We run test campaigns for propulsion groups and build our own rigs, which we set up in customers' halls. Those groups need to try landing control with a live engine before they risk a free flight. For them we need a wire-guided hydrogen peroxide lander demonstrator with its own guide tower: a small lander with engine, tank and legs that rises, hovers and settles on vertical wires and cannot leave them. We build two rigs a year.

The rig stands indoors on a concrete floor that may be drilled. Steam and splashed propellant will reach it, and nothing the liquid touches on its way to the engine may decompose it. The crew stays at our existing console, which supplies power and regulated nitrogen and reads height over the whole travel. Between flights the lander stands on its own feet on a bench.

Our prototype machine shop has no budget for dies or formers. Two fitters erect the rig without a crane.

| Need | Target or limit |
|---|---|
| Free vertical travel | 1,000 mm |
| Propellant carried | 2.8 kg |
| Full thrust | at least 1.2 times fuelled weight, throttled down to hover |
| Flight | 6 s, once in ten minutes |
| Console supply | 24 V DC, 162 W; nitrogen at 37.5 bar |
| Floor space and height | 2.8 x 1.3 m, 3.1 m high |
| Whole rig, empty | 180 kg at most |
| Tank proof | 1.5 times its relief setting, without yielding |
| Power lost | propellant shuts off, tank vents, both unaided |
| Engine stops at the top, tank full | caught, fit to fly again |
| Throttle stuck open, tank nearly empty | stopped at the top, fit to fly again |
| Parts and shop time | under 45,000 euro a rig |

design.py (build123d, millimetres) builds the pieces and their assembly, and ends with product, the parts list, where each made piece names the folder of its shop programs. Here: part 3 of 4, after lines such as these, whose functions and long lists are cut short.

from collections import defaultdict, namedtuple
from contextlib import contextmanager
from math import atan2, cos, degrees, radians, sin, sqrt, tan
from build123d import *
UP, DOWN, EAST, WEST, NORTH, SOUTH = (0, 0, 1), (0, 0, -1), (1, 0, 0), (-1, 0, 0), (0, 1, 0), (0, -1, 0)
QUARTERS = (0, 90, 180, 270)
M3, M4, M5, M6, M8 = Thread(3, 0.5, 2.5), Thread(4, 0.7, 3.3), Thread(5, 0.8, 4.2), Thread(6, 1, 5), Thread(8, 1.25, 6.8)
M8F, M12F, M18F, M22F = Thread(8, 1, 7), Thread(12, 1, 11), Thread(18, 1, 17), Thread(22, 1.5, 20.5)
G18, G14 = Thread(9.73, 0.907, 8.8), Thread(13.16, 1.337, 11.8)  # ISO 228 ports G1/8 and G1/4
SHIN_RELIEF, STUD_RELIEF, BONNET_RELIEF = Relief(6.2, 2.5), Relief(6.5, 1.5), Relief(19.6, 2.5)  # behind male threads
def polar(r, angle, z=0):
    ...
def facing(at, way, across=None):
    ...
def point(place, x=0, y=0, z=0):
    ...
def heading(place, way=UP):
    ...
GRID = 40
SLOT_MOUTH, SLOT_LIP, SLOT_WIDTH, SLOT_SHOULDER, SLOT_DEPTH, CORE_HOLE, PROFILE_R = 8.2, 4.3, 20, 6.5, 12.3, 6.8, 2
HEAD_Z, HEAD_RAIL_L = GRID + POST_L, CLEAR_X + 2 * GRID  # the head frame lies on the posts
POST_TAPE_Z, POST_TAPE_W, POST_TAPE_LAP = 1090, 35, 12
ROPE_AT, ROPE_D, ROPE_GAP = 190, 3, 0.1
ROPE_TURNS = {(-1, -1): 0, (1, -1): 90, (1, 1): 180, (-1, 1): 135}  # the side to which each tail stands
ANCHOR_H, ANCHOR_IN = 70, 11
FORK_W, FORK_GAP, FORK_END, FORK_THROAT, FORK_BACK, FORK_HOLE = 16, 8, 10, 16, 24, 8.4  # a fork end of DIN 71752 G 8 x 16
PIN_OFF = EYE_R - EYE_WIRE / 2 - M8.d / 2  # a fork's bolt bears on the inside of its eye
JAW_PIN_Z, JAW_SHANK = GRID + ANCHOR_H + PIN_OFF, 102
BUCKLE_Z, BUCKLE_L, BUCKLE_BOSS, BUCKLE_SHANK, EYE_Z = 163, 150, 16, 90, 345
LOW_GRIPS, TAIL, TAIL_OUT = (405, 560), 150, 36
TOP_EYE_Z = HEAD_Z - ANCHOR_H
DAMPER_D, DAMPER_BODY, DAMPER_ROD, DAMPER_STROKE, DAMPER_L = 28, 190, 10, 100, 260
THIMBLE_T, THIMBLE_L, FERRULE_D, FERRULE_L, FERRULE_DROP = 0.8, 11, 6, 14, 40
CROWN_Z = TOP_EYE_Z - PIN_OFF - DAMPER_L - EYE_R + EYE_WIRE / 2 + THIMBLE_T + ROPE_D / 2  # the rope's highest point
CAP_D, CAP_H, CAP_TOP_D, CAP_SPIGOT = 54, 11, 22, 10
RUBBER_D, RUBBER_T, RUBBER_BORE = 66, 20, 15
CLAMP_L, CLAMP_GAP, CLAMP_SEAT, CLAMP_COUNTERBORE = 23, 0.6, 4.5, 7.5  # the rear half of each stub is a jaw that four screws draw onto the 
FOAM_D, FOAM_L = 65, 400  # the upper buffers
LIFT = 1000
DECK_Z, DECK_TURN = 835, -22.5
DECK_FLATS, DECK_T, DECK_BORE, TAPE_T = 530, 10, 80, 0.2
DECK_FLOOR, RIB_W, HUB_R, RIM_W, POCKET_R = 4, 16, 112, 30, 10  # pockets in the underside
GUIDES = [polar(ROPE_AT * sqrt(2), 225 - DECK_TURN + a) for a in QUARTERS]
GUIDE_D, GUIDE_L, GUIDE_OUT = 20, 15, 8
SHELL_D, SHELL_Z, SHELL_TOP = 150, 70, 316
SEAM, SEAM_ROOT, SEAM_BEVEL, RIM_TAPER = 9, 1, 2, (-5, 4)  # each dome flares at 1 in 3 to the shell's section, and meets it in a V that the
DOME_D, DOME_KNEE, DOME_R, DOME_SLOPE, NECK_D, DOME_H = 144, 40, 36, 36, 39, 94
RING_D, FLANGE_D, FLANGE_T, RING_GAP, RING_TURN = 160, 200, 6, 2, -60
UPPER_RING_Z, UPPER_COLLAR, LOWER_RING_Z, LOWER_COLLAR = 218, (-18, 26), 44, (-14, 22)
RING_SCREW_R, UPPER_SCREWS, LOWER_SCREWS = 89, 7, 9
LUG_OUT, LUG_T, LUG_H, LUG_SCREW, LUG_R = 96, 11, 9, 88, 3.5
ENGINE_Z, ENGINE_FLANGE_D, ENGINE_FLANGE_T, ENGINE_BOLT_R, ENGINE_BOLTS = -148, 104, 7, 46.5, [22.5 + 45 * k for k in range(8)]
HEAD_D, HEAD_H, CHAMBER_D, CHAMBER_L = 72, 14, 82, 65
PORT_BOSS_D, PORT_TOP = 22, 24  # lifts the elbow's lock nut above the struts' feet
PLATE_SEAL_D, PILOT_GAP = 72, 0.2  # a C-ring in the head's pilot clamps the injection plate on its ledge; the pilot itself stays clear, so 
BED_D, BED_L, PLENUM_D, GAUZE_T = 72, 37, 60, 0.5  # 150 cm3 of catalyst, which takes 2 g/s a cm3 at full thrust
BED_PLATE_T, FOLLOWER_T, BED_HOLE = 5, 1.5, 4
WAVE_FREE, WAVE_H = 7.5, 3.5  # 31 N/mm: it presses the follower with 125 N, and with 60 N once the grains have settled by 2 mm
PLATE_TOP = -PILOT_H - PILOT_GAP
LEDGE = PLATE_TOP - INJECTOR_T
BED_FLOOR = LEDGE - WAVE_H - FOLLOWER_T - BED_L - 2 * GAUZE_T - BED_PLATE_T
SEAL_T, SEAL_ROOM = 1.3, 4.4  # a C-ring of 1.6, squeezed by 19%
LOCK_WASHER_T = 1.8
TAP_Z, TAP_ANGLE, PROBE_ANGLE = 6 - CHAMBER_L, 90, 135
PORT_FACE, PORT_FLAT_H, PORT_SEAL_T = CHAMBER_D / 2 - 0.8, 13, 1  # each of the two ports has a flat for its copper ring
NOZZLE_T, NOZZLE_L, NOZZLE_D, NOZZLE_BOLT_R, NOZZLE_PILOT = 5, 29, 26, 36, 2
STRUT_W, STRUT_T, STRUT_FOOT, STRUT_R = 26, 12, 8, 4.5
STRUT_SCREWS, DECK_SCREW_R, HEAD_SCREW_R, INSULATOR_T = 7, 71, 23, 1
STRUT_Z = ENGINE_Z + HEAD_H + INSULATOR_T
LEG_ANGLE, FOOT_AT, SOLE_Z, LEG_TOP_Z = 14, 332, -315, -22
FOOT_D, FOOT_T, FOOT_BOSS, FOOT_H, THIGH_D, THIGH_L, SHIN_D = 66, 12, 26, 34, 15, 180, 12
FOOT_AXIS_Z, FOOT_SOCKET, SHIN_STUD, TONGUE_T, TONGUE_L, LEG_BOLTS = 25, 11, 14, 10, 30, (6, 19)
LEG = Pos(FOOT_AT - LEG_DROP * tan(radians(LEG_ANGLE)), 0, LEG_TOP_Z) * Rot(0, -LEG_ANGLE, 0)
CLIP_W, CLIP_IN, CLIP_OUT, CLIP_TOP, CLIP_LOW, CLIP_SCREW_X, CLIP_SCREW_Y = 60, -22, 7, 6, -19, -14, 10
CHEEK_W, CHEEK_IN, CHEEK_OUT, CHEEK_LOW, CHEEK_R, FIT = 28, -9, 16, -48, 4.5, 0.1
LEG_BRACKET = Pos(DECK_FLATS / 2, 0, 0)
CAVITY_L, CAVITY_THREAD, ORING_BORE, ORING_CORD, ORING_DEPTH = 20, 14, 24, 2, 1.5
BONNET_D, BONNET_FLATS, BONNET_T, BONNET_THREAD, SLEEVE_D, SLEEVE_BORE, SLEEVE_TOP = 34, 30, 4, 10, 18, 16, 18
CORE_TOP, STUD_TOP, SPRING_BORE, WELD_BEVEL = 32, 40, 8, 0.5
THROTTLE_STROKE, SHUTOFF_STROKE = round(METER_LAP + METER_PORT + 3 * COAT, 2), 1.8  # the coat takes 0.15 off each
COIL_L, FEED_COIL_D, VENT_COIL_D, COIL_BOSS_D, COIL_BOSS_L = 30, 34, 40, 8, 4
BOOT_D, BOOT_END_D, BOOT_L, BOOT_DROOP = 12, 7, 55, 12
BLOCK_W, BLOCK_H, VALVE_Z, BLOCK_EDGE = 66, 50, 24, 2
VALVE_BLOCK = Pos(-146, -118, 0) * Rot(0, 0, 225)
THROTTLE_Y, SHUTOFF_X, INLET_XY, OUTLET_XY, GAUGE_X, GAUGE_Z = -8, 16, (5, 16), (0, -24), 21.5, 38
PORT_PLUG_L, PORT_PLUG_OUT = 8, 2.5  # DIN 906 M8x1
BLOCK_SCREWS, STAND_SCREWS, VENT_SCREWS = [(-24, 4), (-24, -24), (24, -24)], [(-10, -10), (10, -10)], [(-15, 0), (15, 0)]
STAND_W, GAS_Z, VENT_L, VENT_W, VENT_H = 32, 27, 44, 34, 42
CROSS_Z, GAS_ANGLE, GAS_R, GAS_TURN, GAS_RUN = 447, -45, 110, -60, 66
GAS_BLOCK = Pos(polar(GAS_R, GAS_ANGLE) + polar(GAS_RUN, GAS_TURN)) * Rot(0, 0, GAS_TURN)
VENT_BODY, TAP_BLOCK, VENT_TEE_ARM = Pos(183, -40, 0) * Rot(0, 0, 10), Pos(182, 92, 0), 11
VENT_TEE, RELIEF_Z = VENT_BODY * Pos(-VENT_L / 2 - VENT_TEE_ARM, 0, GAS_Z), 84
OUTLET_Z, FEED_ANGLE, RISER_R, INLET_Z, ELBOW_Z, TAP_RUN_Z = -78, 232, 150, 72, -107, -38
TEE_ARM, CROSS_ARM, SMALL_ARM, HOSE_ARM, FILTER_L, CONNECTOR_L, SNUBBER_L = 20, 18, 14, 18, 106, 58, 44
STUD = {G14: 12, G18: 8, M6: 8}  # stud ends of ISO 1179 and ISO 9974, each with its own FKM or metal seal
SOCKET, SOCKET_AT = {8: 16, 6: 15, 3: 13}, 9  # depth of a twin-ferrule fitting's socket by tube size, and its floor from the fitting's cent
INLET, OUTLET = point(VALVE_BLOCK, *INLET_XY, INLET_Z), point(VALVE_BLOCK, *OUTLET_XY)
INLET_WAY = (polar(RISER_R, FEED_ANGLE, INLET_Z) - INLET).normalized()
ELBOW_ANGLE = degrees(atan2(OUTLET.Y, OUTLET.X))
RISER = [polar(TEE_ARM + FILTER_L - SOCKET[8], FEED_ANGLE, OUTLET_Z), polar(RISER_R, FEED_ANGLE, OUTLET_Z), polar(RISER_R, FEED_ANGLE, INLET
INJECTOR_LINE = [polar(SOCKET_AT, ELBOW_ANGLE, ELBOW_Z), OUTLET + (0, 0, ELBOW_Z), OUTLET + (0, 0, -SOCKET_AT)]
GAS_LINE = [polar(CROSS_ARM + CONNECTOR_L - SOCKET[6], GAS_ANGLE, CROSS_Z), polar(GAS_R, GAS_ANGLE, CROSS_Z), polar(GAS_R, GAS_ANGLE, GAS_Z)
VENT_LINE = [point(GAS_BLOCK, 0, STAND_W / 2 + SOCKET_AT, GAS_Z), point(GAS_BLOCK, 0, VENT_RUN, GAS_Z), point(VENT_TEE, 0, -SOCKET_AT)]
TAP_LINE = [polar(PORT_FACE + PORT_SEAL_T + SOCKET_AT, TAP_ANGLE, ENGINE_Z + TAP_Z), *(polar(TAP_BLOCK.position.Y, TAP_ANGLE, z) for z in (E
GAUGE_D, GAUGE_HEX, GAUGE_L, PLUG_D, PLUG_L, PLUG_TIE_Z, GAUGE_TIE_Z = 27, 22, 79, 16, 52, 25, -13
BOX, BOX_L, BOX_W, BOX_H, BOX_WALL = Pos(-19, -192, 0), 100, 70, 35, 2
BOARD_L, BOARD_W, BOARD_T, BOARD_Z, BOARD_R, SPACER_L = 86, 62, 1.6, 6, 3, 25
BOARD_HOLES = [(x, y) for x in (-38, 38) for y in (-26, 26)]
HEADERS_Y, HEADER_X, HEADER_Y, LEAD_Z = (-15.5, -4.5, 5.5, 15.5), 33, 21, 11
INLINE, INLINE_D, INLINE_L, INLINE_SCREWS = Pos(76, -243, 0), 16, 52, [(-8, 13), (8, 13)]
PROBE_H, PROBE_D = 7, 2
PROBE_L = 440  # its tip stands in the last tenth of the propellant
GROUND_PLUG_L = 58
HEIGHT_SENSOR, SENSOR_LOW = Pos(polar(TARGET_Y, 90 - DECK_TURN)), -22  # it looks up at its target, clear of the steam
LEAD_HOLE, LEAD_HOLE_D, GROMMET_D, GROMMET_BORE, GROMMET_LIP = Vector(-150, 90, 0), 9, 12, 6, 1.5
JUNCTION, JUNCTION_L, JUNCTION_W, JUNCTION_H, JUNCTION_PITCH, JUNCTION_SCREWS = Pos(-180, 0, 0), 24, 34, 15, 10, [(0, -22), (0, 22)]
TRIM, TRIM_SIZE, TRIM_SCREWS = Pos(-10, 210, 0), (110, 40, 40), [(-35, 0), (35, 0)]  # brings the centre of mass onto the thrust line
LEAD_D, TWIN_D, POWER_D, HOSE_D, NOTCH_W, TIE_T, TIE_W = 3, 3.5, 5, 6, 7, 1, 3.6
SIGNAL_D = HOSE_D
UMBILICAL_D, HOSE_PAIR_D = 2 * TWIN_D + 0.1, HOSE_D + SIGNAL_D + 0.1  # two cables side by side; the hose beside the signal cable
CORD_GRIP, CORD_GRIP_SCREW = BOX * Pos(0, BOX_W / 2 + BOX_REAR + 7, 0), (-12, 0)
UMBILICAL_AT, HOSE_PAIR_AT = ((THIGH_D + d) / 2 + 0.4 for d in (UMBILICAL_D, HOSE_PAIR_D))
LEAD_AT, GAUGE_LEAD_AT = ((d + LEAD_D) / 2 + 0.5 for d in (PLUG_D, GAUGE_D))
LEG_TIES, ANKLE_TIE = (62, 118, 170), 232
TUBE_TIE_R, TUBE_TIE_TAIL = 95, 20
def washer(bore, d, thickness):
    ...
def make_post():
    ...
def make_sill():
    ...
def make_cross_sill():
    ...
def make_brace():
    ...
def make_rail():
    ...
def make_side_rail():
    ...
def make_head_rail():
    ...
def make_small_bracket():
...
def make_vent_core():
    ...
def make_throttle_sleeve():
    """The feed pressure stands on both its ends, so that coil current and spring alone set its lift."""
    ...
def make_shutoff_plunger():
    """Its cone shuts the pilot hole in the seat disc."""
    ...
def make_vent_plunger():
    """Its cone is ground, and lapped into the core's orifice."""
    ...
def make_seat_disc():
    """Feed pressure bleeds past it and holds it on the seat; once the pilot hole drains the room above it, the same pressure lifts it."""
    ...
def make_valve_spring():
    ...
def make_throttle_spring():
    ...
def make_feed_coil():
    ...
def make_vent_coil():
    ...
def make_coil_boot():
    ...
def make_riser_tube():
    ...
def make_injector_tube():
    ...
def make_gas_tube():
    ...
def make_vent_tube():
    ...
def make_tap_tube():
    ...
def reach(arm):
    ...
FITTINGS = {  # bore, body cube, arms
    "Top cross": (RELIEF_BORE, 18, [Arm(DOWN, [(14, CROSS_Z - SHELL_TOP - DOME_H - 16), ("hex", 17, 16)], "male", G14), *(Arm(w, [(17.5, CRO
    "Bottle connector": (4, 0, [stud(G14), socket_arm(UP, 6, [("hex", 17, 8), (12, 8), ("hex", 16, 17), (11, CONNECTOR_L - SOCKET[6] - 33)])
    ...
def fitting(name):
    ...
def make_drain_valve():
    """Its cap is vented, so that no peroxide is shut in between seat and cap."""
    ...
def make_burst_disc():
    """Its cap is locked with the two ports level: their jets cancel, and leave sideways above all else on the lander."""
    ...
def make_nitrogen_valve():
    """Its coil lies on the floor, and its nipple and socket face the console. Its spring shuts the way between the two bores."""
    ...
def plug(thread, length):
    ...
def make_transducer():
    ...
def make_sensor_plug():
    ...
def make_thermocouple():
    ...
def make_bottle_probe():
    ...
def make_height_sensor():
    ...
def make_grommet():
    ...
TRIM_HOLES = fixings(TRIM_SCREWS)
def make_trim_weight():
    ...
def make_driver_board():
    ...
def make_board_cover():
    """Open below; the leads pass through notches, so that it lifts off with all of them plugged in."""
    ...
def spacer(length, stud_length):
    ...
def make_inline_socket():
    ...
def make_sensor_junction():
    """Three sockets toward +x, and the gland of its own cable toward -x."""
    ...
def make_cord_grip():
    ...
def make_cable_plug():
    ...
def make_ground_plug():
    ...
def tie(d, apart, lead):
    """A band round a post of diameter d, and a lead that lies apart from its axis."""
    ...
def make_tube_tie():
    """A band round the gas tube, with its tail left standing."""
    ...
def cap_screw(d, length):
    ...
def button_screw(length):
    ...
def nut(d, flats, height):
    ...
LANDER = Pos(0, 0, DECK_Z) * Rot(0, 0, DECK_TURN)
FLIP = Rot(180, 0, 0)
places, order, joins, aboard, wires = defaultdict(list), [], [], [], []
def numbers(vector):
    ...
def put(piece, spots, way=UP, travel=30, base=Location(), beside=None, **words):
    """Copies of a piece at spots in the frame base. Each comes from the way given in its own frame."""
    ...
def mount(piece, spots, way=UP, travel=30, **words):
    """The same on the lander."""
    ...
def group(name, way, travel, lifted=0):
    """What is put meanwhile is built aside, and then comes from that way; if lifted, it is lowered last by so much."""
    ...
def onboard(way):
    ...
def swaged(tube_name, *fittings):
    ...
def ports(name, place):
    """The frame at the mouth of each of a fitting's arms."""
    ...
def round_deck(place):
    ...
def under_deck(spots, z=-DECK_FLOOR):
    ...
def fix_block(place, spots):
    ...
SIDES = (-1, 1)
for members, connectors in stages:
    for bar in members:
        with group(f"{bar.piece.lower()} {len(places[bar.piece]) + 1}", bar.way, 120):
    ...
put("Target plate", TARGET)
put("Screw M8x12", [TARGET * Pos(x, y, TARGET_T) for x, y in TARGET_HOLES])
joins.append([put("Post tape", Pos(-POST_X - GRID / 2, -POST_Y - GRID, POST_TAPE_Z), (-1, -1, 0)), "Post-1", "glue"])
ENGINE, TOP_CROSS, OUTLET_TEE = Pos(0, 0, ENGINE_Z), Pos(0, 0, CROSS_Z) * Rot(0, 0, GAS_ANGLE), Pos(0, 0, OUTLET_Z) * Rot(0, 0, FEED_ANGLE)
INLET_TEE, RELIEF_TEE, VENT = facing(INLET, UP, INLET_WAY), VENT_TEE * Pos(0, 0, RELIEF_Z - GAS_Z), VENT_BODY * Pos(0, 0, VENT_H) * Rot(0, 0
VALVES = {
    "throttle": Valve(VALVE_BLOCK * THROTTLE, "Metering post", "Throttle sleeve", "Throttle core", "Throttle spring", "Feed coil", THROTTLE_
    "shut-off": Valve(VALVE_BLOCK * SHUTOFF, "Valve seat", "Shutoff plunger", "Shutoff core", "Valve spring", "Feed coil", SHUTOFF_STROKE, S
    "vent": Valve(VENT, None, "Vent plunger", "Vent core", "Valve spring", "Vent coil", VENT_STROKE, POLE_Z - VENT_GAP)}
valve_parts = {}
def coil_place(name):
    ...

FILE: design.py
def build_valve(name, body):
    valve = VALVES[name]
    place, parts, out = valve.place, {"seat": body}, onboard(heading(valve.place))
    spring_place = place * Pos(0, 0, valve.spring_z)
    mount("O-ring", place * Pos(0, 0, -ORING_DEPTH / 2))
    if valve.seat:
        parts["seat"] = mount(valve.seat, place * Pos(0, 0, -CAVITY_L), travel=40)
        joins.append([parts["seat"], body, "press"])  # pressure and spring push it onto its flange, and the cartridge shuts it in
    else:  # the upright vent's plunger and spring stand in its body, and the cartridge comes down over them
        parts["moving"], parts["spring"] = mount(valve.plunger, place), mount(valve.spring, spring_place)
    with group(name + " cartridge", out, 50):
        bonnet = mount("Bonnet", place)
        parts["core"] = mount(valve.core, place)
        joins.append([parts["core"], bonnet, "weld"])  # orbital TIG butt weld with 309L on a mandrel, purged, fully penetrated and dressed flush; the root is seen by borescope, and then coated
        if valve.seat:
            parts["spring"], parts["moving"] = mount(valve.spring, spring_place, DOWN, 50), mount(valve.plunger, place, DOWN, 50)
        if name == "shut-off":
            parts["seat"], parts["disc seat"] = mount("Seat disc", place, DOWN), parts["seat"]  # the plunger seats on the disc
    parts["coil"] = mount(valve.coil, coil_place(name), travel=45)
    mount("Coil nut", place * Pos(0, 0, BONNET_T + COIL_L))
    valve_parts[name] = parts


def build_struts(angles):
    mount("Insulating washer", [Pos(p) for p in pairs(HEAD_SCREW_R, STRUT_SCREWS, angles, ENGINE_Z + HEAD_H)])
    mount("Strut", [Rot(0, 0, a) for a in angles], EAST, 60)
    mount("Screw M4x16", [Pos(p) for p in pairs(HEAD_SCREW_R, STRUT_SCREWS, angles, STRUT_Z + STRUT_FOOT)], travel=20)


gauges = []


def build_gauge(port, turn, snubbed=False):
    """A transducer with its plug, whose lead is tied on at the side that turn gives."""
    place = Pos(port) * Rot(0, 0, turn)
    if snubbed:
        mount("Snubber", place)
        place = place * Pos(0, 0, SNUBBER_L)
    transducer = mount("Transducer", place)
    place = place * Pos(0, 0, GAUGE_L)
    if not snubbed:
        joins.append([mount("Gauge tie", place * Pos(0, 0, GAUGE_TIE_Z), in_place="tied"), transducer, "tie"])
    joins.append([mount("Sensor plug", place), mount("Plug tie", place * Pos(0, 0, PLUG_TIE_Z), in_place="tied"), "tie"])
    gauges.append(place)

with group("lander", SOUTH, 1200, lifted=100):  # its screws, plain nuts and shins take medium threadlocker, except where they are wetted or hot
    deck = mount("Deck", Location())
    joins.append([mount("Edge tape", Location(), in_place="wound"), deck, "glue"])
    for k, at in enumerate(GUIDES):
        with group(f"guide {k + 1}", DOWN, 40):
            mount("Guide housing", Pos(at) * Pos(0, 0, -DECK_T))
            mount("Guide liner", Pos(at) * Pos(0, 0, LINER_SEAT - DECK_T), DOWN, 40)
            mount("Liner circlip", Pos(at) * Pos(0, 0, LINER_GROOVE - DECK_T), DOWN, 10)
    mount("Guide nut", [Pos(at) for at in GUIDES])
    mount("Leg bracket", round_deck(LEG_BRACKET), EAST, 40)
    mount("Screw M4x25", [Pos(p) for p in pairs(DECK_FLATS / 2 + CLIP_SCREW_X, CLIP_SCREW_Y, z=CLIP_TOP)])

    with group("bottle in its cradle", UP, 100):
        shell = mount("Shell", Pos(0, 0, SHELL_Z + SEAM))
        domes = mount("Dome", [Pos(0, 0, SHELL_TOP), Pos(0, 0, SHELL_Z) * FLIP])
        joins.extend([dome, shell, "weld"] for dome in domes)  # TIG butt welds in a fixture, purged inside, fully penetrated and X-rayed; the bottle is proved with water at 68 bar
        for piece, z, held in (("Upper ring half", UPPER_RING_Z, shell), ("Lower ring half", LOWER_RING_Z, domes[1])):
            halves = [Pos(0, 0, z) * Rot(0, 0, RING_TURN + a) for a in (0, 180)]
            joins.extend([half, held, "clamp"] for half in mount(piece, halves, NORTH, 100))
            mount("Screw M4x20", [half * facing((LUG_SCREW, LUG_BACK, LUG_Z), NORTH) for half in halves])
        mount("Upright", round_deck(Location()), EAST, 40)
        mount("Screw M4x12", [Pos(p) for p in pairs(RING_SCREW_R, UPPER_SCREWS, z=UPPER_RING_Z + FLANGE_T)], travel=15)
        mount("Top cross", TOP_CROSS)
    mount("Screw M5x60", under_deck(pairs(RING_SCREW_R, LOWER_SCREWS), -DECK_T), travel=70)
    _, right, left, top = ports("Top cross", TOP_CROSS)
    bottle_connector = mount("Bottle connector", right)
    mount("Burst disc", facing(left.position, heading(left), DOWN))
    mount("Bottle probe", top, travel=PROBE_L + 10)

    mount("Outlet tee", OUTLET_TEE, DOWN)
    _, feed, drain = ports("Outlet tee", OUTLET_TEE)
    feed_filter = mount("Feed filter", feed)
    riser = mount("Riser tube", Pos(RISER[0]), path=[tuple(polar(SOCKET[8] + 1.5, FEED_ANGLE)), (0, 0, 120)])
    with group("valve block", onboard(-INLET_WAY), 80):
        valve_block = mount("Valve block", VALVE_BLOCK)
        mount("Port plug", [VALVE_BLOCK * facing(at, way) * Pos(0, 0, PORT_PLUG_OUT) for at, way in (((OUTLET_XY[0], -FACE, VALVE_Z), SOUTH), ((FACE, OUTLET_XY[1], GAUGE_Z), EAST))])
        build_valve("throttle", valve_block)
        BOOT = coil_place("throttle") * facing((FEED_COIL_D / 2, 0, COIL_L / 2), EAST)
        joins.append([mount("Coil boot", BOOT, travel=10), valve_parts["throttle"]["coil"], "press"])
        build_valve("shut-off", valve_block)
        swaged(riser, feed_filter, mount("Inlet tee", INLET_TEE))
    fix_block(VALVE_BLOCK, BLOCK_SCREWS)
    outlet = mount("Outlet connector", Pos(OUTLET) * FLIP)

    gas_tube = mount("Gas tube", Pos(GAS_LINE[0]), tuple(polar(1, GAS_ANGLE)))
    with group("gas block", onboard(polar(1, GAS_TURN)), 40):
        mount("Gas block", GAS_BLOCK)
        gas_in, gas_out = mount("Gas connector", [GAS_BLOCK * facing(Vector(w) * STAND_W / 2 + (0, 0, GAS_Z), w) for w in (WEST, NORTH)])
        vent_tube = mount("Vent tube", Pos(VENT_LINE[0]), tuple(heading(GAS_BLOCK, NORTH)))
    swaged(gas_tube, bottle_connector, gas_in)
    joins.append([mount("Tube tie", facing(polar(TUBE_TIE_R, GAS_ANGLE, CROSS_Z), polar(1, GAS_ANGLE), UP), in_place="tied"), gas_tube, "tie"])
    fix_block(GAS_BLOCK, STAND_SCREWS)
    with group("vent valve", onboard(heading(VENT_BODY, NORTH)), 40):
        vent_body = mount("Vent body", VENT_BODY)
        swaged(vent_tube, gas_out, mount("Vent tee", VENT_TEE, WEST))
        charge = VENT_BODY * facing((VENT_L / 2, 0, GAS_Z), EAST)
        for piece in ("Gas filter", "Charge coupling"):  # only the gas that comes in passes the filter
            mount(piece, charge)
            charge = ports(piece, charge)[1]
        mount("Relief tee", RELIEF_TEE)
        _, side, top = ports("Relief tee", RELIEF_TEE)
        mount("Relief valve", side)
        mount("Bleed valve", top)
        build_valve("vent", vent_body)
    fix_block(VENT_BODY, VENT_SCREWS)
    HOSE_ELBOW = facing(point(charge, z=HOSE_ARM), UP, heading(charge))
    mount("Hose elbow", HOSE_ELBOW, EAST)
    with group("tap block", UP, 40):
        mount("Tap block", TAP_BLOCK)
        tap_end = mount("Tap connector", TAP_BLOCK * FLIP)
    fix_block(TAP_BLOCK, STAND_SCREWS)
    mount("Trim weight", TRIM)
    fix_block(TRIM, TRIM_SCREWS)
    mount("Height sensor", HEIGHT_SENSOR)
    mount("Sensor nut", HEIGHT_SENSOR * Pos(0, 0, -DECK_FLOOR) * FLIP)
    mount("Grommet", Pos(LEAD_HOLE), travel=10)

    with group("engine", DOWN, 160):
        chamber = mount("Chamber", ENGINE)
        mount("Nozzle seal", ENGINE * Pos(0, 0, SEAL_T / 2 - CHAMBER_L), DOWN)
        mount("Nozzle", ENGINE * Pos(0, 0, -CHAMBER_L), DOWN)
        nozzle_spots = [ENGINE * Pos(polar(NOZZLE_BOLT_R, a, -CHAMBER_L - NOZZLE_T)) * FLIP for a in ENGINE_BOLTS]
        mount("Lock washer", nozzle_spots)
        mount("Screw M5x12", [spot * Pos(0, 0, LOCK_WASHER_T) for spot in nozzle_spots])
        level, below = BED_FLOOR, chamber
        for piece, thickness in (("Bed plate", BED_PLATE_T), ("Gauze", GAUZE_T), ("Catalyst", BED_L), ("Gauze", GAUZE_T), ("Follower", FOLLOWER_T), ("Bed spring", WAVE_H)):
            layer = mount(piece, ENGINE * Pos(0, 0, level), travel=60)
            joins.append([layer, below, "rests"])  # spring and flow press the bed onto its ledge; the grains are poured in and tamped to within 0.5 of their height
            level, below = level + thickness, layer
        joins.append([mount("Injection plate", ENGINE * Pos(0, 0, LEDGE)), chamber, "rests"])  # its seal presses it onto the ledge with 5 kN, however high the bed is filled
        mount("Plate seal", ENGINE * Pos(0, 0, PLATE_TOP + SEAL_T / 2))
        mount("Head seal", ENGINE * Pos(0, 0, -SEAL_T / 2))
        mount("Injector head", ENGINE)  # its bolts draw with 34 kN, against 12 kN for the two C-rings and 14 kN of pressure
        mount("Screw M5x20", [ENGINE * Pos(polar(ENGINE_BOLT_R, a, -ENGINE_FLANGE_T)) * FLIP for a in ENGINE_BOLTS])
        mount("Lock nut M5", [ENGINE * Pos(polar(ENGINE_BOLT_R, a, ENGINE_FLANGE_T)) * Rot(0, 0, a + 30) for a in ENGINE_BOLTS])
        build_struts([180])  # the elbow will lie over this strut's screws
        elbow = mount("Injector elbow", Pos(0, 0, ELBOW_Z) * Rot(0, 0, ELBOW_ANGLE), travel=160)
        swaged(mount("Injector tube", Pos(INJECTOR_LINE[0]), tuple(polar(1, ELBOW_ANGLE)), 60), elbow, outlet)
        build_struts([0, 90, 270])  # these follow once a spanner has locked the elbow
        mount("Port seal", [ENGINE * port for port in CHAMBER_PORTS])
        TAP, PROBE = [ENGINE * port * Pos(0, 0, PORT_SEAL_T) for port in CHAMBER_PORTS]
        tap_start = mount("Tap connector", TAP)
        swaged(mount("Tap tube", Pos(TAP_LINE[0]), tuple(polar(1, TAP_ANGLE))), tap_start, tap_end)
        mount("Thermocouple", PROBE, travel=35)
    mount("Screw M5x16", under_deck(pairs(DECK_SCREW_R, STRUT_SCREWS), -DECK_T - STRUT_FOOT), travel=20)
    mount("Drain valve", facing(drain.position, heading(drain), DOWN))

    thighs = mount("Thigh", round_deck(LEG), DOWN, 40)
    mount("Screw M4x35", [leg * facing((0, CHEEK_W / 2, -s), NORTH) for leg in round_deck(LEG) for s in LEG_BOLTS], travel=40)
    mount("Lock nut M4", [leg * facing((0, -CHEEK_W / 2, -s), SOUTH, EAST) for leg in round_deck(LEG) for s in LEG_BOLTS])
    shins = mount("Shin", round_deck(LEG * Pos(0, 0, -THIGH_L)), DOWN)
    mount("Foot", round_deck(Pos(FOOT_AT, 0, SOLE_Z)), tuple(heading(LEG, DOWN)))
    mount("Screw M4x8", round_deck(facing((FOOT_AT - 8 - (SHIN_D / 2 + M4.d / 2 * sin(radians(LEG_ANGLE))) / cos(radians(LEG_ANGLE)), 0, SOLE_Z + FOOT_AXIS_Z), WEST)))
    for k, leg_tie, ankle_tie in ((0, "Wide leg tie", "Wide ankle tie"), (2, "Leg tie", "Ankle tie"), (3, "Leg tie", "Ankle tie")):  # the legs that carry an umbilical
        leg = round_deck(LEG)[k]
        joins.extend([name, thighs[k], "tie"] for name in mount(leg_tie, [leg * Pos(0, 0, -s) for s in LEG_TIES], in_place="tied"))
        joins.append([mount(ankle_tie, leg * Pos(0, 0, -ANKLE_TIE), in_place="tied"), shins[k], "tie"])

    build_gauge(point(INLET_TEE, z=TEE_ARM), 200, snubbed=True)
    build_gauge(point(VALVE_BLOCK, GAUGE_X, OUTLET_XY[1], BLOCK_H), 170, snubbed=True)
    build_gauge(point(GAS_BLOCK, z=BLOCK_H), -10)
    build_gauge(point(TAP_BLOCK, z=BLOCK_H), 160)
    board_spots = lambda z: [BOX * Pos(*xy, z) for xy in BOARD_HOLES]
    mount("Short spacer", board_spots(0))
    mount("Driver board", BOX * Pos(0, 0, BOARD_Z))
    mount("Long spacer", board_spots(BOARD_Z + BOARD_T))
    mount("Board cover", BOX, travel=45)
    mount("Inline socket", INLINE)
    mount("Button screw", board_spots(BOX_H))
    mount("Sensor junction", JUNCTION)
    mount("Cord grip", CORD_GRIP)
    mount("Screw M3x8", [place * Pos(*xy, 3.5) for place, spots in ((INLINE, INLINE_SCREWS), (JUNCTION, JUNCTION_SCREWS), (CORD_GRIP, [CORD_GRIP_SCREW])) for xy in spots])
    PLUG_SEATS = [INLINE * facing((s * (INLINE_L / 2 - 12), 0, LEAD_Z), (s, 0, 0)) for s in SIDES]
    mount("Cable plug", PLUG_SEATS, travel=10)


# ---- Ropes, each tensioned to 500 N. The lander stands on trestles until they are threaded and tight.
# Nothing is swaged below a rope's upper eye, and its lower end is fused to a point: with grips and jaws undone it draws out of buffers and guide.
# Each jaw's four screws, at 2 N m, press with 10 kN, and so hold 3 kN on the rope at a friction of 0.15; each clamp is proved at 2.5 kN.
# A dead fall from the top brings 255 J: the four dampers pay out 67 of their 100 mm at 1.2 kN (84 mm at 1.45 kN if it falls from the squeezed foam).
# Their check valves then shut, and the gas takes them back at 20 mm/s: only rope and rubber spring back, by 30 mm, and the slack is gone in four seconds.
# At rest they stay shut on their 700 N of gas, and they are drawn so

def bolt_fork(place):
    put("Screw M8x30", place * facing((0, FORK_W / 2, 0), NORTH), travel=35)
    put("Lock nut M8", place * facing((0, -FORK_W / 2, 0), SOUTH, EAST), travel=20)


lower_caps, upper_caps = [], []
for k, ((sx, sy), turn) in enumerate(ROPE_TURNS.items()):
    line = Pos(sx * ROPE_AT, sy * ROPE_AT, 0) * Rot(0, 0, turn)
    at = lambda z, turn=90, flip=False: line * Pos(0, 0, z) * Rot(0, 0, turn) * (FLIP if flip else Location())
    with group(f"lower anchor {k + 1}", UP, 30):
        put("Anchor eye", at(GRID + ANCHOR_H, 0))
        put("Nut M8", at(GRID), DOWN)
    with group(f"upper anchor {k + 1}", DOWN, 30):
        put("Anchor eye", at(TOP_EYE_Z, 0, flip=True))
        put("Nut M8", at(HEAD_Z, flip=True), DOWN)
    jaw, damper = at(JAW_PIN_Z, 0, flip=True), at(TOP_EYE_Z - PIN_OFF, 0)
    put("Turnbuckle jaw", jaw, DOWN)
    bolt_fork(jaw)
    put("Nut M8", at(BUCKLE_Z, flip=True), DOWN, 70)  # locks the turnbuckle
    put("Turnbuckle body", at(BUCKLE_Z, 0), travel=70)
    eye = put("Turnbuckle eye", at(EYE_Z), travel=70)
    unit = [put("Rope damper", damper, DOWN), put("Damper rod", at(damper.position.Z - DAMPER_L, flip=True))]
    order[-2:] = [{**order[-1], "put": unit}]
    bolt_fork(damper)
    collars = {}
    for caps, cap_face, pad, thickness, count in ((lower_caps, at(DECK_Z - DECK_T - GUIDE_L, 90 - turn), "Buffer rubber", RUBBER_T, 2), (upper_caps, at(DECK_Z + GUIDE_OUT + LIFT, 90 - turn, flip=True), "Buffer foam", FOAM_L, 1)):
        seat = cap_face * Pos(0, 0, -CAP_H - count * thickness)
        with group(f"buffer {len(places['Buffer cap']) + 1}", (sx, sy, 0), 80):
            layers = [put("Buffer collar", seat), *(put(pad, seat * Pos(0, 0, n * thickness)) for n in range(count)), put("Buffer cap", cap_face * Pos(0, 0, -CAP_H))]
        joins.extend([a, b, "glue"] for a, b in zip(layers, layers[1:]))
        caps.append(layers[-1])
        collars[layers[0]] = seat
    grips = put("Rope grip", [at(z, 0) for z in LOW_GRIPS], WEST)
    ferrule = put("Rope ferrule", at(CROWN_Z - FERRULE_DROP, 0), WEST)
    thimble = put("Rope thimble", at(CROWN_Z, 0), in_place="opened")
    rope = put("Rope", line, in_place="threaded")
    clamp_jaws = put("Clamp jaw", list(collars.values()), EAST)
    put("Screw M4x12", [seat * facing((CLAMP_SEAT, *yz), EAST) for seat in collars.values() for yz in CLAMP_SCREWS], travel=20)
    joins.extend([[rope, eye, "linked"], [rope, unit[1], "linked"], [rope, thimble, "tie"], [ferrule, rope, "crimp"], *([name, rope, "clamp"] for name in (*grips, *collars, *clamp_jaws))])


# ---- Leads

def rounded_run(corners, radius):
    """Points and directions along straight runs that are joined by bends of that radius."""
    corners = [Vector(c) for c in corners]
    ways = [(b - a).normalized() for a, b in zip(corners, corners[1:])]
    run = [(corners[0], ways[0])]
    for corner, before, after in zip(corners[1:], ways, ways[1:]):
        tangent = radius * tan(radians(before.get_angle(after)) / 2)
        run += [(corner - before * tangent, before), (corner + after * tangent, after)]
    run.append((corners[-1], ways[-1]))
    return [entry for entry, last in zip(run, [None, *run]) if last is None or (entry[0] - last[0]).length > 1.5]


def aloft(corners, radius):
    return [("lander", point(LANDER, *p), onboard(way)) for p, way in rounded_run(corners, radius)]


def wire(run, d, finish):
    wires.append({"d": d, "finish": finish, "through": [[body, numbers(p), numbers(way)] for body, p, way in run]})


def lead(corners, d=LEAD_D, finish="light grey plastic"):
    wire(aloft(corners, 3.4 * d), d, finish)


def trail(corners, hanging, plug, d, bight=1):
    """From the lander over the cross sill, and through two bights on the floor that give the slack for the lift."""
    end, low, over = point(plug, z=GROUND_PLUG_L), d / 2 + 0.5, GRID + d / 2 + 2
    out, y = end.X / abs(end.X), end.Y
    bights = [(x + dx, bight * aside, low) for x in BIGHTS_X for dx, aside in ((0, 0), (0, BIGHT), (BIGHT_W, BIGHT), (BIGHT_W, 0))]
    floor = [(440, 0, over), (560, 0, over), (620, 0, low), *bights, (1010, 0, low), (1050, 0, end.Z)]
    return aloft(corners, max(17, 3.2 * d)) + [("tower", p, way) for p, way in rounded_run([*hanging, *((out * x, y + aside, z) for x, aside, z in floor), end], 40)]


def umbilical(corners, hanging, plug):
    """Two cables side by side."""
    for side in SIDES:
        wire([(body, p + way.cross(Vector(UP)).normalized() * side * (UMBILICAL_D - TWIN_D) / 2, way) for body, p, way in trail(corners, hanging, plug, TWIN_D)], TWIN_D, "grey plastic")


def header(side, k, out=0):
    """The board's k-th header on the left (-1) or right (1) edge, or a point that far out from it."""
    return point(BOX, side * (HEADER_X + out), HEADERS_Y[k], LEAD_Z)


def junction(k, out=0):
    return point(JUNCTION, JUNCTION_L / 2 + 6 + out, k * JUNCTION_PITCH, JUNCTION_H / 2)


def gauge_loop(k, tied=False):
    loop = [(0, 0, PLUG_L), (0, 0, PLUG_L + 24), (21, 0, PLUG_L + 24), (21, 0, PLUG_L + 4), (LEAD_AT, 0, PLUG_TIE_Z + 7), (LEAD_AT, 0, PLUG_TIE_Z - 6)]
    return [point(gauges[k], *p) for p in loop + ([(GAUGE_LEAD_AT, 0, 3), (GAUGE_LEAD_AT, 0, GAUGE_TIE_Z - 8)] if tied else [(GAUGE_D / 2 + 4, 0, 0)])]


def coil_lead(name, d, out):
    return [point(coil_place(name), d / 2 + COIL_BOSS_L + x, 0, COIL_L / 2) for x in (0, out)]


def over_edge(k):
    return [point(Rot(0, 0, QUARTERS[k]), DECK_FLATS / 2 + 12, 0, 20), point(round_deck(LEG)[k], UMBILICAL_AT, 0, -12)]


def down_leg(k, side=0):
    """From the bracket to below the foot; side tells the hose (-1) and the signal cable (1) that share a leg."""
    leg, turn, y = round_deck(LEG)[k], Rot(0, 0, QUARTERS[k]), side * (HOSE_PAIR_D - HOSE_D) / 2
    clear, aside = FOOT_AT + FOOT_D / 2 + UMBILICAL_D, -30 * (k == 3)
    along = [point(leg, HOSE_PAIR_AT, y, -s) for s in (LEG_TIES[0] - 10, ANKLE_TIE + 20)] if side else [point(leg, UMBILICAL_AT, 0, -ANKLE_TIE - 20)]
    return [*along, point(turn, clear, y + aside, SOLE_Z + 2 * FOOT_T), point(turn, clear + 6, y + 1.5 * aside, SOLE_Z - 30)]


lead([*gauge_loop(0), (-190, -146, 156), (-214, -128, 132), (-214, -124, 100), (-200, -104, 56), (-196, -96, 4), (-146, -56, 4), (-84, -76, 4), (-84, header(-1, 2).Y, LEAD_Z), header(-1, 2)])
lead([*gauge_loop(1), (-210, -112, 140), (-212, -112, 100), (-200, -98, 58), (-198, -90, 4), (-146, -50, 4), (-79, -72, 4), (-79, header(-1, 3).Y, LEAD_Z), header(-1, 3)])
lead([*gauge_loop(2, True), (130, -140, 72), (150, -152, 18), (136, -178, 4), (90, header(1, 2).Y, LEAD_Z), header(1, 2)])
lead([*gauge_loop(3, True), (160, 96, 56), (152, 70, 4), (124, 10, 4), (124, -70, 4), (60, -150, 4), header(1, 3, 30), header(1, 3)])
lead([*coil_lead("throttle", FEED_COIL_D, BOOT_L + 4), header(-1, 0, 55), header(-1, 0)], finish="white plastic")
lead([*coil_lead("shut-off", FEED_COIL_D, 12), (-85, -155, 22), (-92, header(-1, 1).Y + 16, 20), header(-1, 1, 38), header(-1, 1)], finish="yellow plastic")
lead([*coil_lead("vent", VENT_COIL_D, 16), (192, -104, 5), (170, -176, 5), header(1, 1, 120), header(1, 1)], finish="black plastic")
lead([point(PLUG_SEATS[1], z=12), point(PLUG_SEATS[1], z=30), point(PLUG_SEATS[1], z=30) + (0, header(1, 0).Y - INLINE.position.Y, 0), header(1, 0)], POWER_D)
lead([*(point(TOP_CROSS, *xy, SMALL_ARM + PROBE_H + rise) for *xy, rise in ((0, 0, 0), (0, 0, 7), (-6, 16, 7))), (-10, 32, 424), (-42, 69, 393), (-58, 92, 260), (-66, 96, 4), (-122, 50, 4), junction(-1, 40), junction(-1)], 2)
lead([point(HEIGHT_SENSOR, z=SENSOR_LOW), point(HEIGHT_SENSOR, z=SENSOR_LOW - 11), LEAD_HOLE + (0.5, 1.1, SENSOR_LOW - 11), LEAD_HOLE + (0.5, 1.1, 15), (-132, 40, JUNCTION_H / 2), junction(0, 30), junction(0)])
lead([point(PROBE, z=16), point(PROBE, z=28), (-56, 56, -40), LEAD_HOLE + (-0.7, -1.5, -20), LEAD_HOLE + (-0.7, -1.5, 7), junction(1, 14), junction(1)], 2, "stainless steel")  # glass-insulated and braided

BIGHT, BIGHT_W, BIGHTS_X = 320, 90, (680, 860)
*GROUND_PLUGS, NITROGEN_VALVE = [facing((x, y, z), (-x / abs(x), 0, 0), UP) for x, y, z in ((-1150, -260, 11), (1150, -110, 11), (-1150, 120, 11), (1150, -140, 15))]
put("Ground plug", GROUND_PLUGS, EAST)
put("Nitrogen valve", NITROGEN_VALVE, EAST)
umbilical([point(PLUG_SEATS[0], z=12), point(PLUG_SEATS[0], z=24), (0, -240, 22), *over_edge(3), *down_leg(3)], [(-330, -270, 120)], GROUND_PLUGS[0])
umbilical([point(JUNCTION, -JUNCTION_L / 2 - 8, 0, JUNCTION_H / 2), (-215, 0, JUNCTION_H / 2), (-235, 0, 20), *over_edge(2), *down_leg(2)], [(-415, 130, 170)], GROUND_PLUGS[2])
wire(trail([point(BOX, 0, HEADER_Y, LEAD_Z), point(BOX, 0, HEADER_Y + 58, LEAD_Z), (70, -112, 12), (112, -56, 11), (112, 0, 11), (215, 0, 6), (235, 0, 20), *over_edge(0), *down_leg(0, 1)], [(395, -115, 170)], GROUND_PLUGS[1], SIGNAL_D), SIGNAL_D, "grey plastic")
hose_start = ports("Hose elbow", HOSE_ELBOW)[1]
wire(trail([hose_start.position, point(hose_start, z=16), *down_leg(0, -1)], [(395, -145, 170)], NITROGEN_VALVE, HOSE_D, bight=-1), HOSE_D, "grey plastic")  # PTFE hose DN 4, braided and sleeved

CAP_SCREWS = ((3, 8), (4, 8), (4, 12), (4, 16), (4, 20), (4, 25), (4, 35), (5, 12), (5, 16), (5, 20), (5, 60), (8, 12), (8, 16), (8, 30))

if __name__ == "__main__":
    def copies(name, shape):
        return [place * shape for place in places[name]]

    assembly = Compound(children=[
        *copies("Sill", make_sill()),  # Sill
        *copies("Cross sill", make_cross_sill()),  # Cross sill
        *copies("Post", make_post()),  # Post
        *copies("Brace", make_brace()),  # Brace
        *copies("Rail", make_rail()),  # Rail
        *copies("Side rail", make_side_rail()),  # Side rail
        *copies("Head rail", make_head_rail()),  # Head rail
        *copies("Outer strap", make_outer_strap()),  # Outer strap
        *copies("Inner strap", make_inner_strap()),  # Inner strap
        *copies("Target plate", make_target_plate()),  # Target plate
        *copies("Floor angle", make_floor_angle()),  # Floor angle
        *copies("Post tape", make_post_tape()),  # Post tape
        *copies("Small bracket", make_small_bracket()),  # Small bracket
        *copies("Large bracket", make_large_bracket()),  # Large bracket
        *copies("Slot nut", make_slot_nut()),  # Slot nut
        *copies("Twin slot nut", make_twin_slot_nut()),  # Twin slot nut
        *copies("Rope", make_rope()),  # Rope
        *copies("Rope grip", make_rope_grip()),  # Rope grip
        *copies("Rope thimble", make_rope_thimble()),  # Rope thimble
        *copies("Rope ferrule", make_rope_ferrule()),  # Rope ferrule
        *copies("Rope damper", make_rope_damper()),  # Rope damper
        *copies("Damper rod", make_damper_rod()),  # Damper rod
        *copies("Anchor eye", make_anchor_eye()),  # Anchor eye
        *copies("Turnbuckle jaw", make_turnbuckle_jaw()),  # Turnbuckle jaw
        *copies("Turnbuckle body", make_turnbuckle_body()),  # Turnbuckle body
        *copies("Turnbuckle eye", make_turnbuckle_eye()),  # Turnbuckle eye
        *copies("Buffer collar", make_buffer_collar()),  # Buffer collar
        *copies("Clamp jaw", make_clamp_jaw()),  # Clamp jaw
        *copies("Buffer rubber", make_buffer_rubber()),  # Buffer rubber
        *copies("Buffer foam", make_buffer_foam()),  # Buffer foam
        *copies("Buffer cap", make_buffer_cap()),  # Buffer cap
        *copies("Deck", make_deck()),  # Deck
        *copies("Edge tape", make_edge_tape()),  # Edge tape
        *copies("Guide housing", make_guide_housing()),  # Guide housing
        *copies("Guide liner", make_guide_liner()),  # Guide liner
        *copies("Liner circlip", make_liner_circlip()),  # Liner circlip
        *copies("Leg bracket", make_leg_bracket()),  # Leg bracket
        *copies("Thigh", make_thigh()),  # Thigh
        *copies("Shin", make_shin()),  # Shin
        *copies("Foot", make_foot()),  # Foot
        *copies("Shell", make_shell()),  # Shell
        *copies("Dome", make_dome()),  # Dome
        *copies("Upper ring half", make_upper_ring_half()),  # Upper ring half
        *copies("Lower ring half", make_lower_ring_half()),  # Lower ring half
        *copies("Upright", make_upright()),  # Upright
        *copies("Strut", make_strut()),  # Strut
        *copies("Injector head", make_injector_head()),  # Injector head
        *copies("Injection plate", make_injection_plate()),  # Injection plate
        *copies("Chamber", make_chamber()),  # Chamber
        *copies("Bed plate", make_bed_plate()),  # Bed plate
        *copies("Follower", make_follower()),  # Follower
        *copies("Bed spring", make_bed_spring()),  # Bed spring
        *copies("Gauze", make_gauze()),  # Gauze
        *copies("Catalyst", make_catalyst()),  # Catalyst
        *copies("Head seal", make_head_seal()),  # Head seal
        *copies("Plate seal", make_plate_seal()),  # Plate seal
        *copies("Nozzle seal", make_nozzle_seal()),  # Nozzle seal
        *copies("Nozzle", make_nozzle()),  # Nozzle
        *copies("Valve block", make_valve_block()),  # Valve block
        *copies("Gas block", make_gas_block()),  # Gas block
        *copies("Tap block", make_tap_block()),  # Tap block
        *copies("Vent body", make_vent_body()),  # Vent body
        *copies("Valve seat", make_valve_seat()),  # Valve seat
        *copies("Metering post", make_metering_post()),  # Metering post
        *copies("Bonnet", make_bonnet()),  # Bonnet
        *copies("Throttle core", make_throttle_core()),  # Throttle core
        *copies("Shutoff core", make_shutoff_core()),  # Shutoff core
        *copies("Vent core", make_vent_core()),  # Vent core
        *copies("Throttle sleeve", make_throttle_sleeve()),  # Throttle sleeve
        *copies("Shutoff plunger", make_shutoff_plunger()),  # Shutoff plunger
        *copies("Vent plunger", make_vent_plunger()),  # Vent plunger
        *copies("Seat disc", make_seat_disc()),  # Seat disc
        *copies("Valve spring", make_valve_spring()),  # Valve spring
        *copies("Throttle spring", make_throttle_spring()),  # Throttle spring
        *copies("Feed coil", make_feed_coil()),  # Feed coil
        *copies("Vent coil", make_vent_coil()),  # Vent coil
        *copies("Coil boot", make_coil_boot()),  # Coil boot
        *copies("Riser tube", make_riser_tube()),  # Riser tube
        *copies("Injector tube", make_injector_tube()),  # Injector tube
        *copies("Gas tube", make_gas_tube()),  # Gas tube
        *copies("Vent tube", make_vent_tube()),  # Vent tube
        *copies("Tap tube", make_tap_tube()),  # Tap tube
        *copies("Drain valve", make_drain_valve()),  # Drain valve
        *copies("Transducer", make_transducer()),  # Transducer
        *copies("Sensor plug", make_sensor_plug()),  # Sensor plug
        *copies("Thermocouple", make_thermocouple()),  # Thermocouple
        *copies("Bottle probe", make_bottle_probe()),  # Bottle probe
        *copies("Height sensor", make_height_sensor()),  # Height sensor
        *copies("Grommet", make_grommet()),  # Grommet
        *copies("Trim weight", make_trim_weight()),  # Trim weight
        *copies("Driver board", make_driver_board()),  # Driver board

        *copies("Board cover", make_board_cover()),  # Board cover
        *copies("Inline socket", make_inline_socket()),  # Inline socket
        *copies("Sensor junction", make_sensor_junction()),  # Sensor junction
        *copies("Cord grip", make_cord_grip()),  # Cord grip
        *copies("Cable plug", make_cable_plug()),  # Cable plug
        *copies("Ground plug", make_ground_plug()),  # Ground plug
        *copies("Nitrogen valve", make_nitrogen_valve()),  # Nitrogen valve
        *copies("Top cross", fitting("Top cross")),  # Top cross
        *copies("Bottle connector", fitting("Bottle connector")),  # Bottle connector
        *copies("Gas filter", fitting("Gas filter")),  # Gas filter
        *copies("Burst disc", make_burst_disc()),  # Burst disc
        *copies("Outlet tee", fitting("Outlet tee")),  # Outlet tee
        *copies("Feed filter", fitting("Feed filter")),  # Feed filter
        *copies("Inlet tee", fitting("Inlet tee")),  # Inlet tee
        *copies("Outlet connector", fitting("Outlet connector")),  # Outlet connector
        *copies("Injector elbow", fitting("Injector elbow")),  # Injector elbow
        *copies("Gas connector", fitting("Gas connector")),  # Gas connector
        *copies("Tap connector", fitting("Tap connector")),  # Tap connector
        *copies("Vent tee", fitting("Vent tee")),  # Vent tee
        *copies("Relief tee", fitting("Relief tee")),  # Relief tee
        *copies("Relief valve", fitting("Relief valve")),  # Relief valve
        *copies("Bleed valve", fitting("Bleed valve")),  # Bleed valve
        *copies("Charge coupling", fitting("Charge coupling")),  # Charge coupling
        *copies("Hose elbow", fitting("Hose elbow")),  # Hose elbow
        *copies("Snubber", fitting("Snubber")),  # Snubber
        *copies("Port plug", plug(M8F, PORT_PLUG_L)),  # Port plug
        *copies("O-ring", ring(ORING_BORE + ORING_CORD, ORING_CORD)),  # O-ring
        *copies("Lock washer", washer(5.4, 9, LOCK_WASHER_T)),  # Lock washer
        *copies("Port seal", washer(6.2, 10, PORT_SEAL_T)),  # Port seal
        *copies("Insulating washer", washer(4.3, 9, INSULATOR_T)),  # Insulating washer
        *copies("Leg tie", tie(THIGH_D, UMBILICAL_AT, UMBILICAL_D + 0.4)),  # Leg tie
        *copies("Ankle tie", tie(SHIN_D, UMBILICAL_AT, UMBILICAL_D + 0.4)),  # Ankle tie
        *copies("Wide leg tie", tie(THIGH_D, HOSE_PAIR_AT, HOSE_PAIR_D + 0.4)),  # Wide leg tie
        *copies("Wide ankle tie", tie(SHIN_D, HOSE_PAIR_AT, HOSE_PAIR_D + 0.4)),  # Wide ankle tie
        *copies("Plug tie", tie(PLUG_D, LEAD_AT, LEAD_D + 0.4)),  # Plug tie
        *copies("Gauge tie", tie(GAUGE_D, GAUGE_LEAD_AT, LEAD_D + 0.4)),  # Gauge tie
        *copies("Tube tie", make_tube_tie()),  # Tube tie
        *copies("Short spacer", spacer(BOARD_Z, 4)),  # Short spacer
        *copies("Long spacer", spacer(SPACER_L, 6)),  # Long spacer
        *copies("Button screw", button_screw(6)),  # Button screw
        *copies("Lock nut M5", nut(5, 8, 5.1)),  # Lock nut M5
        *copies("Nut M8", nut(8, 13, 6.8)),  # Nut M8
        *copies("Lock nut M8", nut(8, 13, 9.2)),  # Lock nut M8
        *copies("Lock nut M4", nut(4, 7, 5)),  # Lock nut M4
        *copies("Coil nut", nut(8, 13, 4)),  # Coil nut
        *copies("Guide nut", nut(12, 18, 6)),  # Guide nut
        *copies("Sensor nut", nut(18, 24, 4)),  # Sensor nut
        *copies("Screw M3x8", cap_screw(3, 8)),  # Screw M3x8
        *copies("Screw M4x8", cap_screw(4, 8)),  # Screw M4x8
        *copies("Screw M4x12", cap_screw(4, 12)),  # Screw M4x12
        *copies("Screw M4x16", cap_screw(4, 16)),  # Screw M4x16
        *copies("Screw M4x20", cap_screw(4, 20)),  # Screw M4x20
        *copies("Screw M4x25", cap_screw(4, 25)),  # Screw M4x25
        *copies("Screw M4x35", cap_screw(4, 35)),  # Screw M4x35
        *copies("Screw M5x12", cap_screw(5, 12)),  # Screw M5x12
        *copies("Screw M5x16", cap_screw(5, 16)),  # Screw M5x16
        *copies("Screw M5x20", cap_screw(5, 20)),  # Screw M5x20
        *copies("Screw M5x60", cap_screw(5, 60)),  # Screw M5x60
        *copies("Screw M8x12", cap_screw(8, 12)),  # Screw M8x12
        *copies("Screw M8x16", cap_screw(8, 16)),  # Screw M8x16
        *copies("Screw M8x30", cap_screw(8, 30)),  # Screw M8x30
    ])

    def thread(size, start, end, male=False):
        return {"male": male, "d": size.d, "pitch": size.pitch, "from": numbers(start), "to": numbers(end)}

    def female(holes):
        return [thread(h.thread, h.at, Vector(h.at) + Vector(h.along) * h.tapped) for h in holes if h.thread]

    def axial(size, z0, z1, male=False):
        return [thread(size, (0, 0, z0), (0, 0, z1), male)]

    def made(name, material, finish, threads=(), **words):
        return {name: {"folder": name.lower().replace(" ", "_"), "material": material, "finish": finish, **({"threads": list(threads)} if threads else {}), **words}}

    def bought(name, what, finish, material, grams, threads=(), **words):
        return {name: {"bought": what, "finish": finish, "material": material, "grams": grams, **({"threads": list(threads)} if threads else {}), **words}}

    def bought_fitting(name, what, grams):
        ends = [(arm, Vector(arm.way)) for arm in FITTINGS[name][2] if arm.end in ("male", "female")]
        return bought(name, what, STAINLESS, SS316, grams, [thread(arm.size, way * reach(arm), way * (reach(arm) + (STUD[arm.size] if arm.end == "male" else -STUD[arm.size] - 0.5)), arm.end == "male") for arm, way in ends])

    AL6061, AL6063, SS316, SS430, STEEL = "aluminium 6061-T6", "aluminium 6063-T6", "stainless steel 316", "stainless steel 430", "mild steel S235"
    SILVER, BLUE, RED, RUST, STAINLESS, ZINC = "aluminium", "#0a93b6 anodised aluminium", "#c8474f anodised aluminium", "#8c3c2a anodised aluminium", "stainless steel", "zinc steel"
    pieces = {}
    for entry in (
        *(made(name, AL6063, SILVER) for name in ("Sill", "Cross sill", "Post", "Brace", "Rail", "Side rail", "Head rail", "Floor angle")),
        *(made(name, "aluminium 5052-H32", SILVER) for name in ("Outer strap", "Inner strap")), made("Target plate", "aluminium 5052-H32", "white paint"),
        made("Buffer collar", AL6061, SILVER, female(COLLAR_HOLES)), *(made(name, AL6061, SILVER) for name in ("Clamp jaw", "Buffer cap")), made("Buffer rubber", "rubber NR", "black rubber"),
        made("Buffer foam", "foam", "black foam"),  # closed-cell polyethylene, 33 kg/m3
        made("Deck", AL6061, SILVER, female(DECK_HOLES)),
        made("Guide housing", AL6061, BLUE, axial(M12F, GUIDE_TOP, DECK_T - 2, True)), made("Guide liner", "PTFE", "white plastic"),
        made("Leg bracket", AL6061, RED, female(BRACKET_HOLES)), made("Thigh", AL6061, SILVER, female(THIGH_HOLES)),
        made("Shin", AL6061, SILVER, axial(M8, SHIN_STUD, SHIN_RELIEF.width, True)), made("Foot", AL6061, RED, female(FOOT_HOLES)),
        made("Shell", SS316, STAINLESS), made("Dome", SS316, STAINLESS, axial(G14, DOME_H, DOME_FLOOR)),
        made("Upper ring half", AL6061, BLUE, female(LUG_HOLES)), made("Lower ring half", AL6061, BLUE, female(LUG_HOLES + LOWER_RING_HOLES)),
        made("Upright", AL6061, BLUE, female(UPRIGHT_HOLES)), made("Strut", AL6061, RUST),
        made("Injector head", SS316, "#8a7358 stainless steel", female(HEAD_HOLES) + axial(G14, PORT_TOP, PORT_FLOOR)),
        made("Chamber", SS316, "#6e5238 stainless steel", female(CHAMBER_HOLES)), made("Nozzle", SS316, "#3a3638 stainless steel"),
        *(made(name, SS316, STAINLESS) for name in ("Injection plate", "Bed plate", "Follower", "Valve seat", "Metering post", "Riser tube", "Injector tube", "Gas tube", "Vent tube", "Tap tube")),
        made("Valve block", AL6061, BLUE, female(VALVE_BLOCK_HOLES)), made("Gas block", AL6061, BLUE, female(GAS_BLOCK_HOLES)),
        made("Tap block", AL6061, BLUE, female(TAP_BLOCK_HOLES)), made("Vent body", SS316, STAINLESS, female(VENT_BODY_HOLES)),
        made("Bonnet", SS316, STAINLESS, axial(M22F, -BONNET_THREAD, -BONNET_RELIEF.width, True)),
        # A core is coated after welding, over the root and 2 mm of its sleeve. The vent's lapped cone and seat, which see only gas, are masked.
        # After a run nitrogen blows the riser and both valves clear through the engine, and water follows.
        *(made(name, SS430, STAINLESS, axial(M8F, STUD_TOP, CORE_TOP + STUD_RELIEF.width, True)) for name in ("Throttle core", "Shutoff core", "Vent core")),
        *(made(name, SS430, "dark grey plastic") for name in ("Throttle sleeve", "Shutoff plunger", "Vent plunger")),
        made("Seat disc", "PCTFE", "white plastic"),
        *(made(name, "stainless steel 304", STAINLESS) for name in ("Valve spring", "Throttle spring")),
        made("Trim weight", "stainless steel 304", STAINLESS, female(TRIM_HOLES)),
        made("Driver board", "FR4", "green plastic"), made("Board cover", "PA12", "white plastic"),
        bought("Small bracket", "die-cast corner bracket 40 x 40, slot 8", SILVER, "aluminium A380", 38),
        bought("Large bracket", "die-cast corner bracket 80 x 80, slot 8", SILVER, "aluminium A380", 165),
        bought("Slot nut", "T-slot nut M8, slot 8", ZINC, STEEL, 12, axial(M8, -SLOT_LIP, -11)),
        bought("Twin slot nut", "twin T-slot nut 2 x M8, slot 8", ZINC, STEEL, 32, [thread(M8, (x, 0, -SLOT_LIP), (x, 0, -11)) for x in TWIN_HOLES]),
        bought("Rope", "wire rope 3 mm 7x19, 5 kN", STAINLESS, SS316, 102),
        bought("Rope grip", "wire rope clip DIN 741 3 mm", ZINC, STEEL, 14),
        bought("Rope thimble", "thimble DIN 6899 3 mm", STAINLESS, SS316, 1, flexible=True),
        bought("Rope ferrule", "swaged ferrule EN 13411-3 3 mm", STAINLESS, SS316, 3),
        *(bought(name, "hydraulic tension shock absorber 28 x 100 stroke, 150 J, 2.5 kN, 700 N gas preload, with check valve and return needle set to 20 mm/s", finish, STEEL, grams) for name, finish, grams in (("Rope damper", "black paint", 480), ("Damper rod", "chrome", 120))),
        bought("Anchor eye", "long eye bolt M8", ZINC, STEEL, 48, axial(M8, -ANCHOR_H - ANCHOR_IN, -30, True)),
        bought("Turnbuckle jaw", "jaw bolt M8 for turnbuckle DIN 1480, working load 2.3 kN", ZINC, STEEL, 68, axial(M8, -JAW_SHANK, -FORK_BACK - 6, True)),
        bought("Turnbuckle eye", "eye bolt M8 left-hand for turnbuckle DIN 1480", ZINC, STEEL, 52, axial(M8, -BUCKLE_SHANK, -20, True)),  # its thread and the body's upper one are left-handed
        bought("Turnbuckle body", "turnbuckle body M8 DIN 1480, long", ZINC, STEEL, 150, axial(M8, 0, BUCKLE_BOSS) + axial(M8, BUCKLE_L, BUCKLE_L - BUCKLE_BOSS)),
        *(bought(name, f"polyimide tape {width} mm", "#c4700e plastic", "PET", grams, flexible=True) for name, width, grams in (("Edge tape", DECK_T, 5), ("Post tape", POST_TAPE_W, 0.8))),
        bought("Gauze", "wire gauze disc 72 mm, 40 mesh", STAINLESS, SS316, 4),
        bought("Catalyst", "catalyst grains, manganese oxide on alumina, 1.2 mm", "#25262b ceramic", "ceramic", 180),
        bought("Bed spring", f"wave spring for bore {BED_D}, nickel alloy 718, free height {WAVE_FREE}, 125 N at {WAVE_H}", "nickel", "stainless spring steel 301", 6, flexible=True),
        bought("Liner circlip", "circlip DIN 472 12 x 1", STAINLESS, "stainless spring steel 301", 0.4, flexible=True),
        *(bought(name, f"metal C-ring {d} x 1.6, nickel alloy 718", "nickel", SS316, 2) for name, d in (("Head seal", 80), ("Plate seal", PLATE_SEAL_D), ("Nozzle seal", 64))),
        bought("Lock nut M5", "all-metal lock nut ISO 7042 M5, A4", STAINLESS, SS316, 1.3, axial(M5, 0, 5.1)),
        bought("Lock washer", "wedge-locking washer pair M5, A4", STAINLESS, SS316, 0.5),
        bought("Port seal", "sealing ring DIN 7603 A 6 x 10 x 1", "copper", "copper", 0.4),
        bought("Coil boot", "cable boot 8 to 3 mm", "white plastic", "silicone", 4),
        bought("Grommet", "cable grommet 6 mm, for a 9 mm hole in 4 mm plate", "black rubber", "silicone", 0.4),
        bought("O-ring", "ORING 24x2", "black rubber", "rubber FKM", 0.5),
        bought("Feed coil", "solenoid coil 24 V 72 W, 5% duty, bore 18", STAINLESS, STEEL, 135),
        bought("Vent coil", "solenoid coil 24 V 15 W, bore 18", "#1c1b24 plastic", STEEL, 190),
        # Tees, elbow and cross have adjustable studs with a lock nut, so that they can be turned to face their tubes.
        bought_fitting("Top cross", "full-bore street cross G1/4, top port G1/8, 316", 85), bought_fitting("Bottle connector", "long tube connector G1/4 to 6 mm, 316", 65),
        bought_fitting("Gas filter", "in-line gas filter 7 micron G1/8, 316", 35), bought_fitting("Hose elbow", "swivel hose elbow G1/8, DN 4, 316", 28),
        bought_fitting("Burst disc", "burst disc unit 55 bar G1/4 with anti-recoil cap, 316", 75), bought_fitting("Outlet tee", "male branch tee G1/4, 316", 120),
        bought_fitting("Feed filter", "in-line filter 40 micron, G1/4 to 8 mm tube, 316", 190), bought_fitting("Drain valve", "fill and drain valve G1/4 with vented cap, 316", 160),
        bought_fitting("Inlet tee", "run tee G1/4, G1/8, 8 mm tube, 316", 75), bought_fitting("Outlet connector", "tube connector G1/4 to 8 mm, 316", 36),
        bought_fitting("Injector elbow", "tube elbow G1/4 to 8 mm, 316", 65), bought_fitting("Gas connector", "tube connector G1/8 to 6 mm, 316", 25),
        bought_fitting("Tap connector", "tube connector M6 to 3 mm, 316", 15), bought_fitting("Vent tee", "branch tee G1/8, 6 mm tube, 316", 42),
        bought_fitting("Relief tee", "long street tee G1/8, 316", 55), bought_fitting("Relief valve", "relief valve 45 bar G1/8, 316", 30),
        bought_fitting("Bleed valve", "bleed valve G1/8, 316", 13), bought_fitting("Charge coupling", "quick coupling with check valve G1/8, 316", 30),
        bought_fitting("Snubber", "gauge snubber G1/8 to G1/4, 316", 65),
        bought("Port plug", "taper plug DIN 906 M8x1, A4", STAINLESS, SS316, 2.5, axial(M8F, 0, -PORT_PLUG_L, True)),  # sealed with PTFE tape
        bought("Insulating washer", "ceramic washer M4", "white ceramic", "ceramic", 0.2),
        bought("Transducer", "pressure transducer 0-50 bar, 4-20 mA, 24 V, G1/4 with FKM seal", "#17181b plastic", SS316, 160, axial(G14, -STUD[G14], 0, True) + axial(M12F, GAUGE_L + 8, GAUGE_L, True)),
        bought("Sensor plug", "keyed sensor plug M12, 4 pole", "nickel", "zinc", 35, axial(M12F, 0, 9)),
        bought("Thermocouple", "type K thermocouple probe 1.5 mm, M6", STAINLESS, SS316, 10, axial(M6, 0, -STUD[M6], True)),
        bought("Bottle probe", f"type K thermocouple probe {PROBE_D} x {PROBE_L} mm, G1/8", STAINLESS, SS316, 18, axial(G18, 0, -STUD[G18], True)),
        bought("Height sensor", "laser distance sensor M18, 2.5 m, 24 V", "nickel", "brass C360", 60, axial(M18F, SENSOR_LOW + 8, 0, True)),
        bought("Sensor nut", "sensor nut M18x1", "nickel", "brass C360", 8, axial(M18F, 0, 4)),
        bought("Inline socket", "keyed in-line socket M12 power, 12 A, with foot", "#c9a67c plastic", "PA6", 22, [thread(M12F, (s * 14, 0, LEAD_Z), (s * 8, 0, LEAD_Z)) for s in SIDES]),
        bought("Sensor junction", "sensor junction box, 3 keyed sockets M8, two with type K contacts, with cable", "black plastic", "PA6", 22),
        bought("Cord grip", "screw-down cable clamp 6 mm", "black plastic", "PA6", 2),
        bought("Cable plug", "keyed power plug M12, 12 A", "black plastic", "PA6", 8, axial(M12F, 0, -5.5, True)),
        bought("Ground plug", "keyed cable connector, 12 pole, 12 A", "black plastic", "PA6", 35),
        bought("Nitrogen valve", "solenoid valve, spring-closed, 3 mm seat, 50 bar, 24 V 18 W, with coupling nipple and tail for hose DN 4, 316", STAINLESS, SS316, 330),
        *(bought(name, f"cable tie 3.6 x {length}", "white plastic", "PA6", 0.5, flexible=True) for name, length in (("Leg tie", 140), ("Ankle tie", 100), ("Wide leg tie", 160), ("Wide ankle tie", 150), ("Plug tie", 120), ("Gauge tie", 200), ("Tube tie", 100))),
        *(bought(name, f"hexagon spacer M3 x {length}, male-female", "nickel", "brass C360", length / 5, axial(M3, 0, -stud_length, True) + axial(M3, length, length - 5)) for name, length, stud_length in (("Short spacer", BOARD_Z, 4), ("Long spacer", SPACER_L, 6))),
        *({name: {"bought": what, "finish": STAINLESS}} for name, what in (
            ("Button screw", "ISO7380 M3x6"), ("Nut M8", "ISO4032 M8"), ("Lock nut M8", "ISO7040 M8"), ("Lock nut M4", "ISO10511 M4"),
            ("Coil nut", "ISO4035 M8x1"), ("Guide nut", "ISO4035 M12x1"), *((f"Screw M{d}x{length}", f"ISO4762 M{d}x{length}") for d, length in CAP_SCREWS))),
    ):
        pieces.update(entry)

    HOVER = 0.45 * THROTTLE_STROKE
    shutoff = valve_parts["shut-off"]
    moving = {**{f"{name} stem": parts["moving"] for name, parts in valve_parts.items()}, "shut-off disc": shutoff["seat"]}
    world = lambda place, z=0: numbers(point(LANDER * place, z=z))
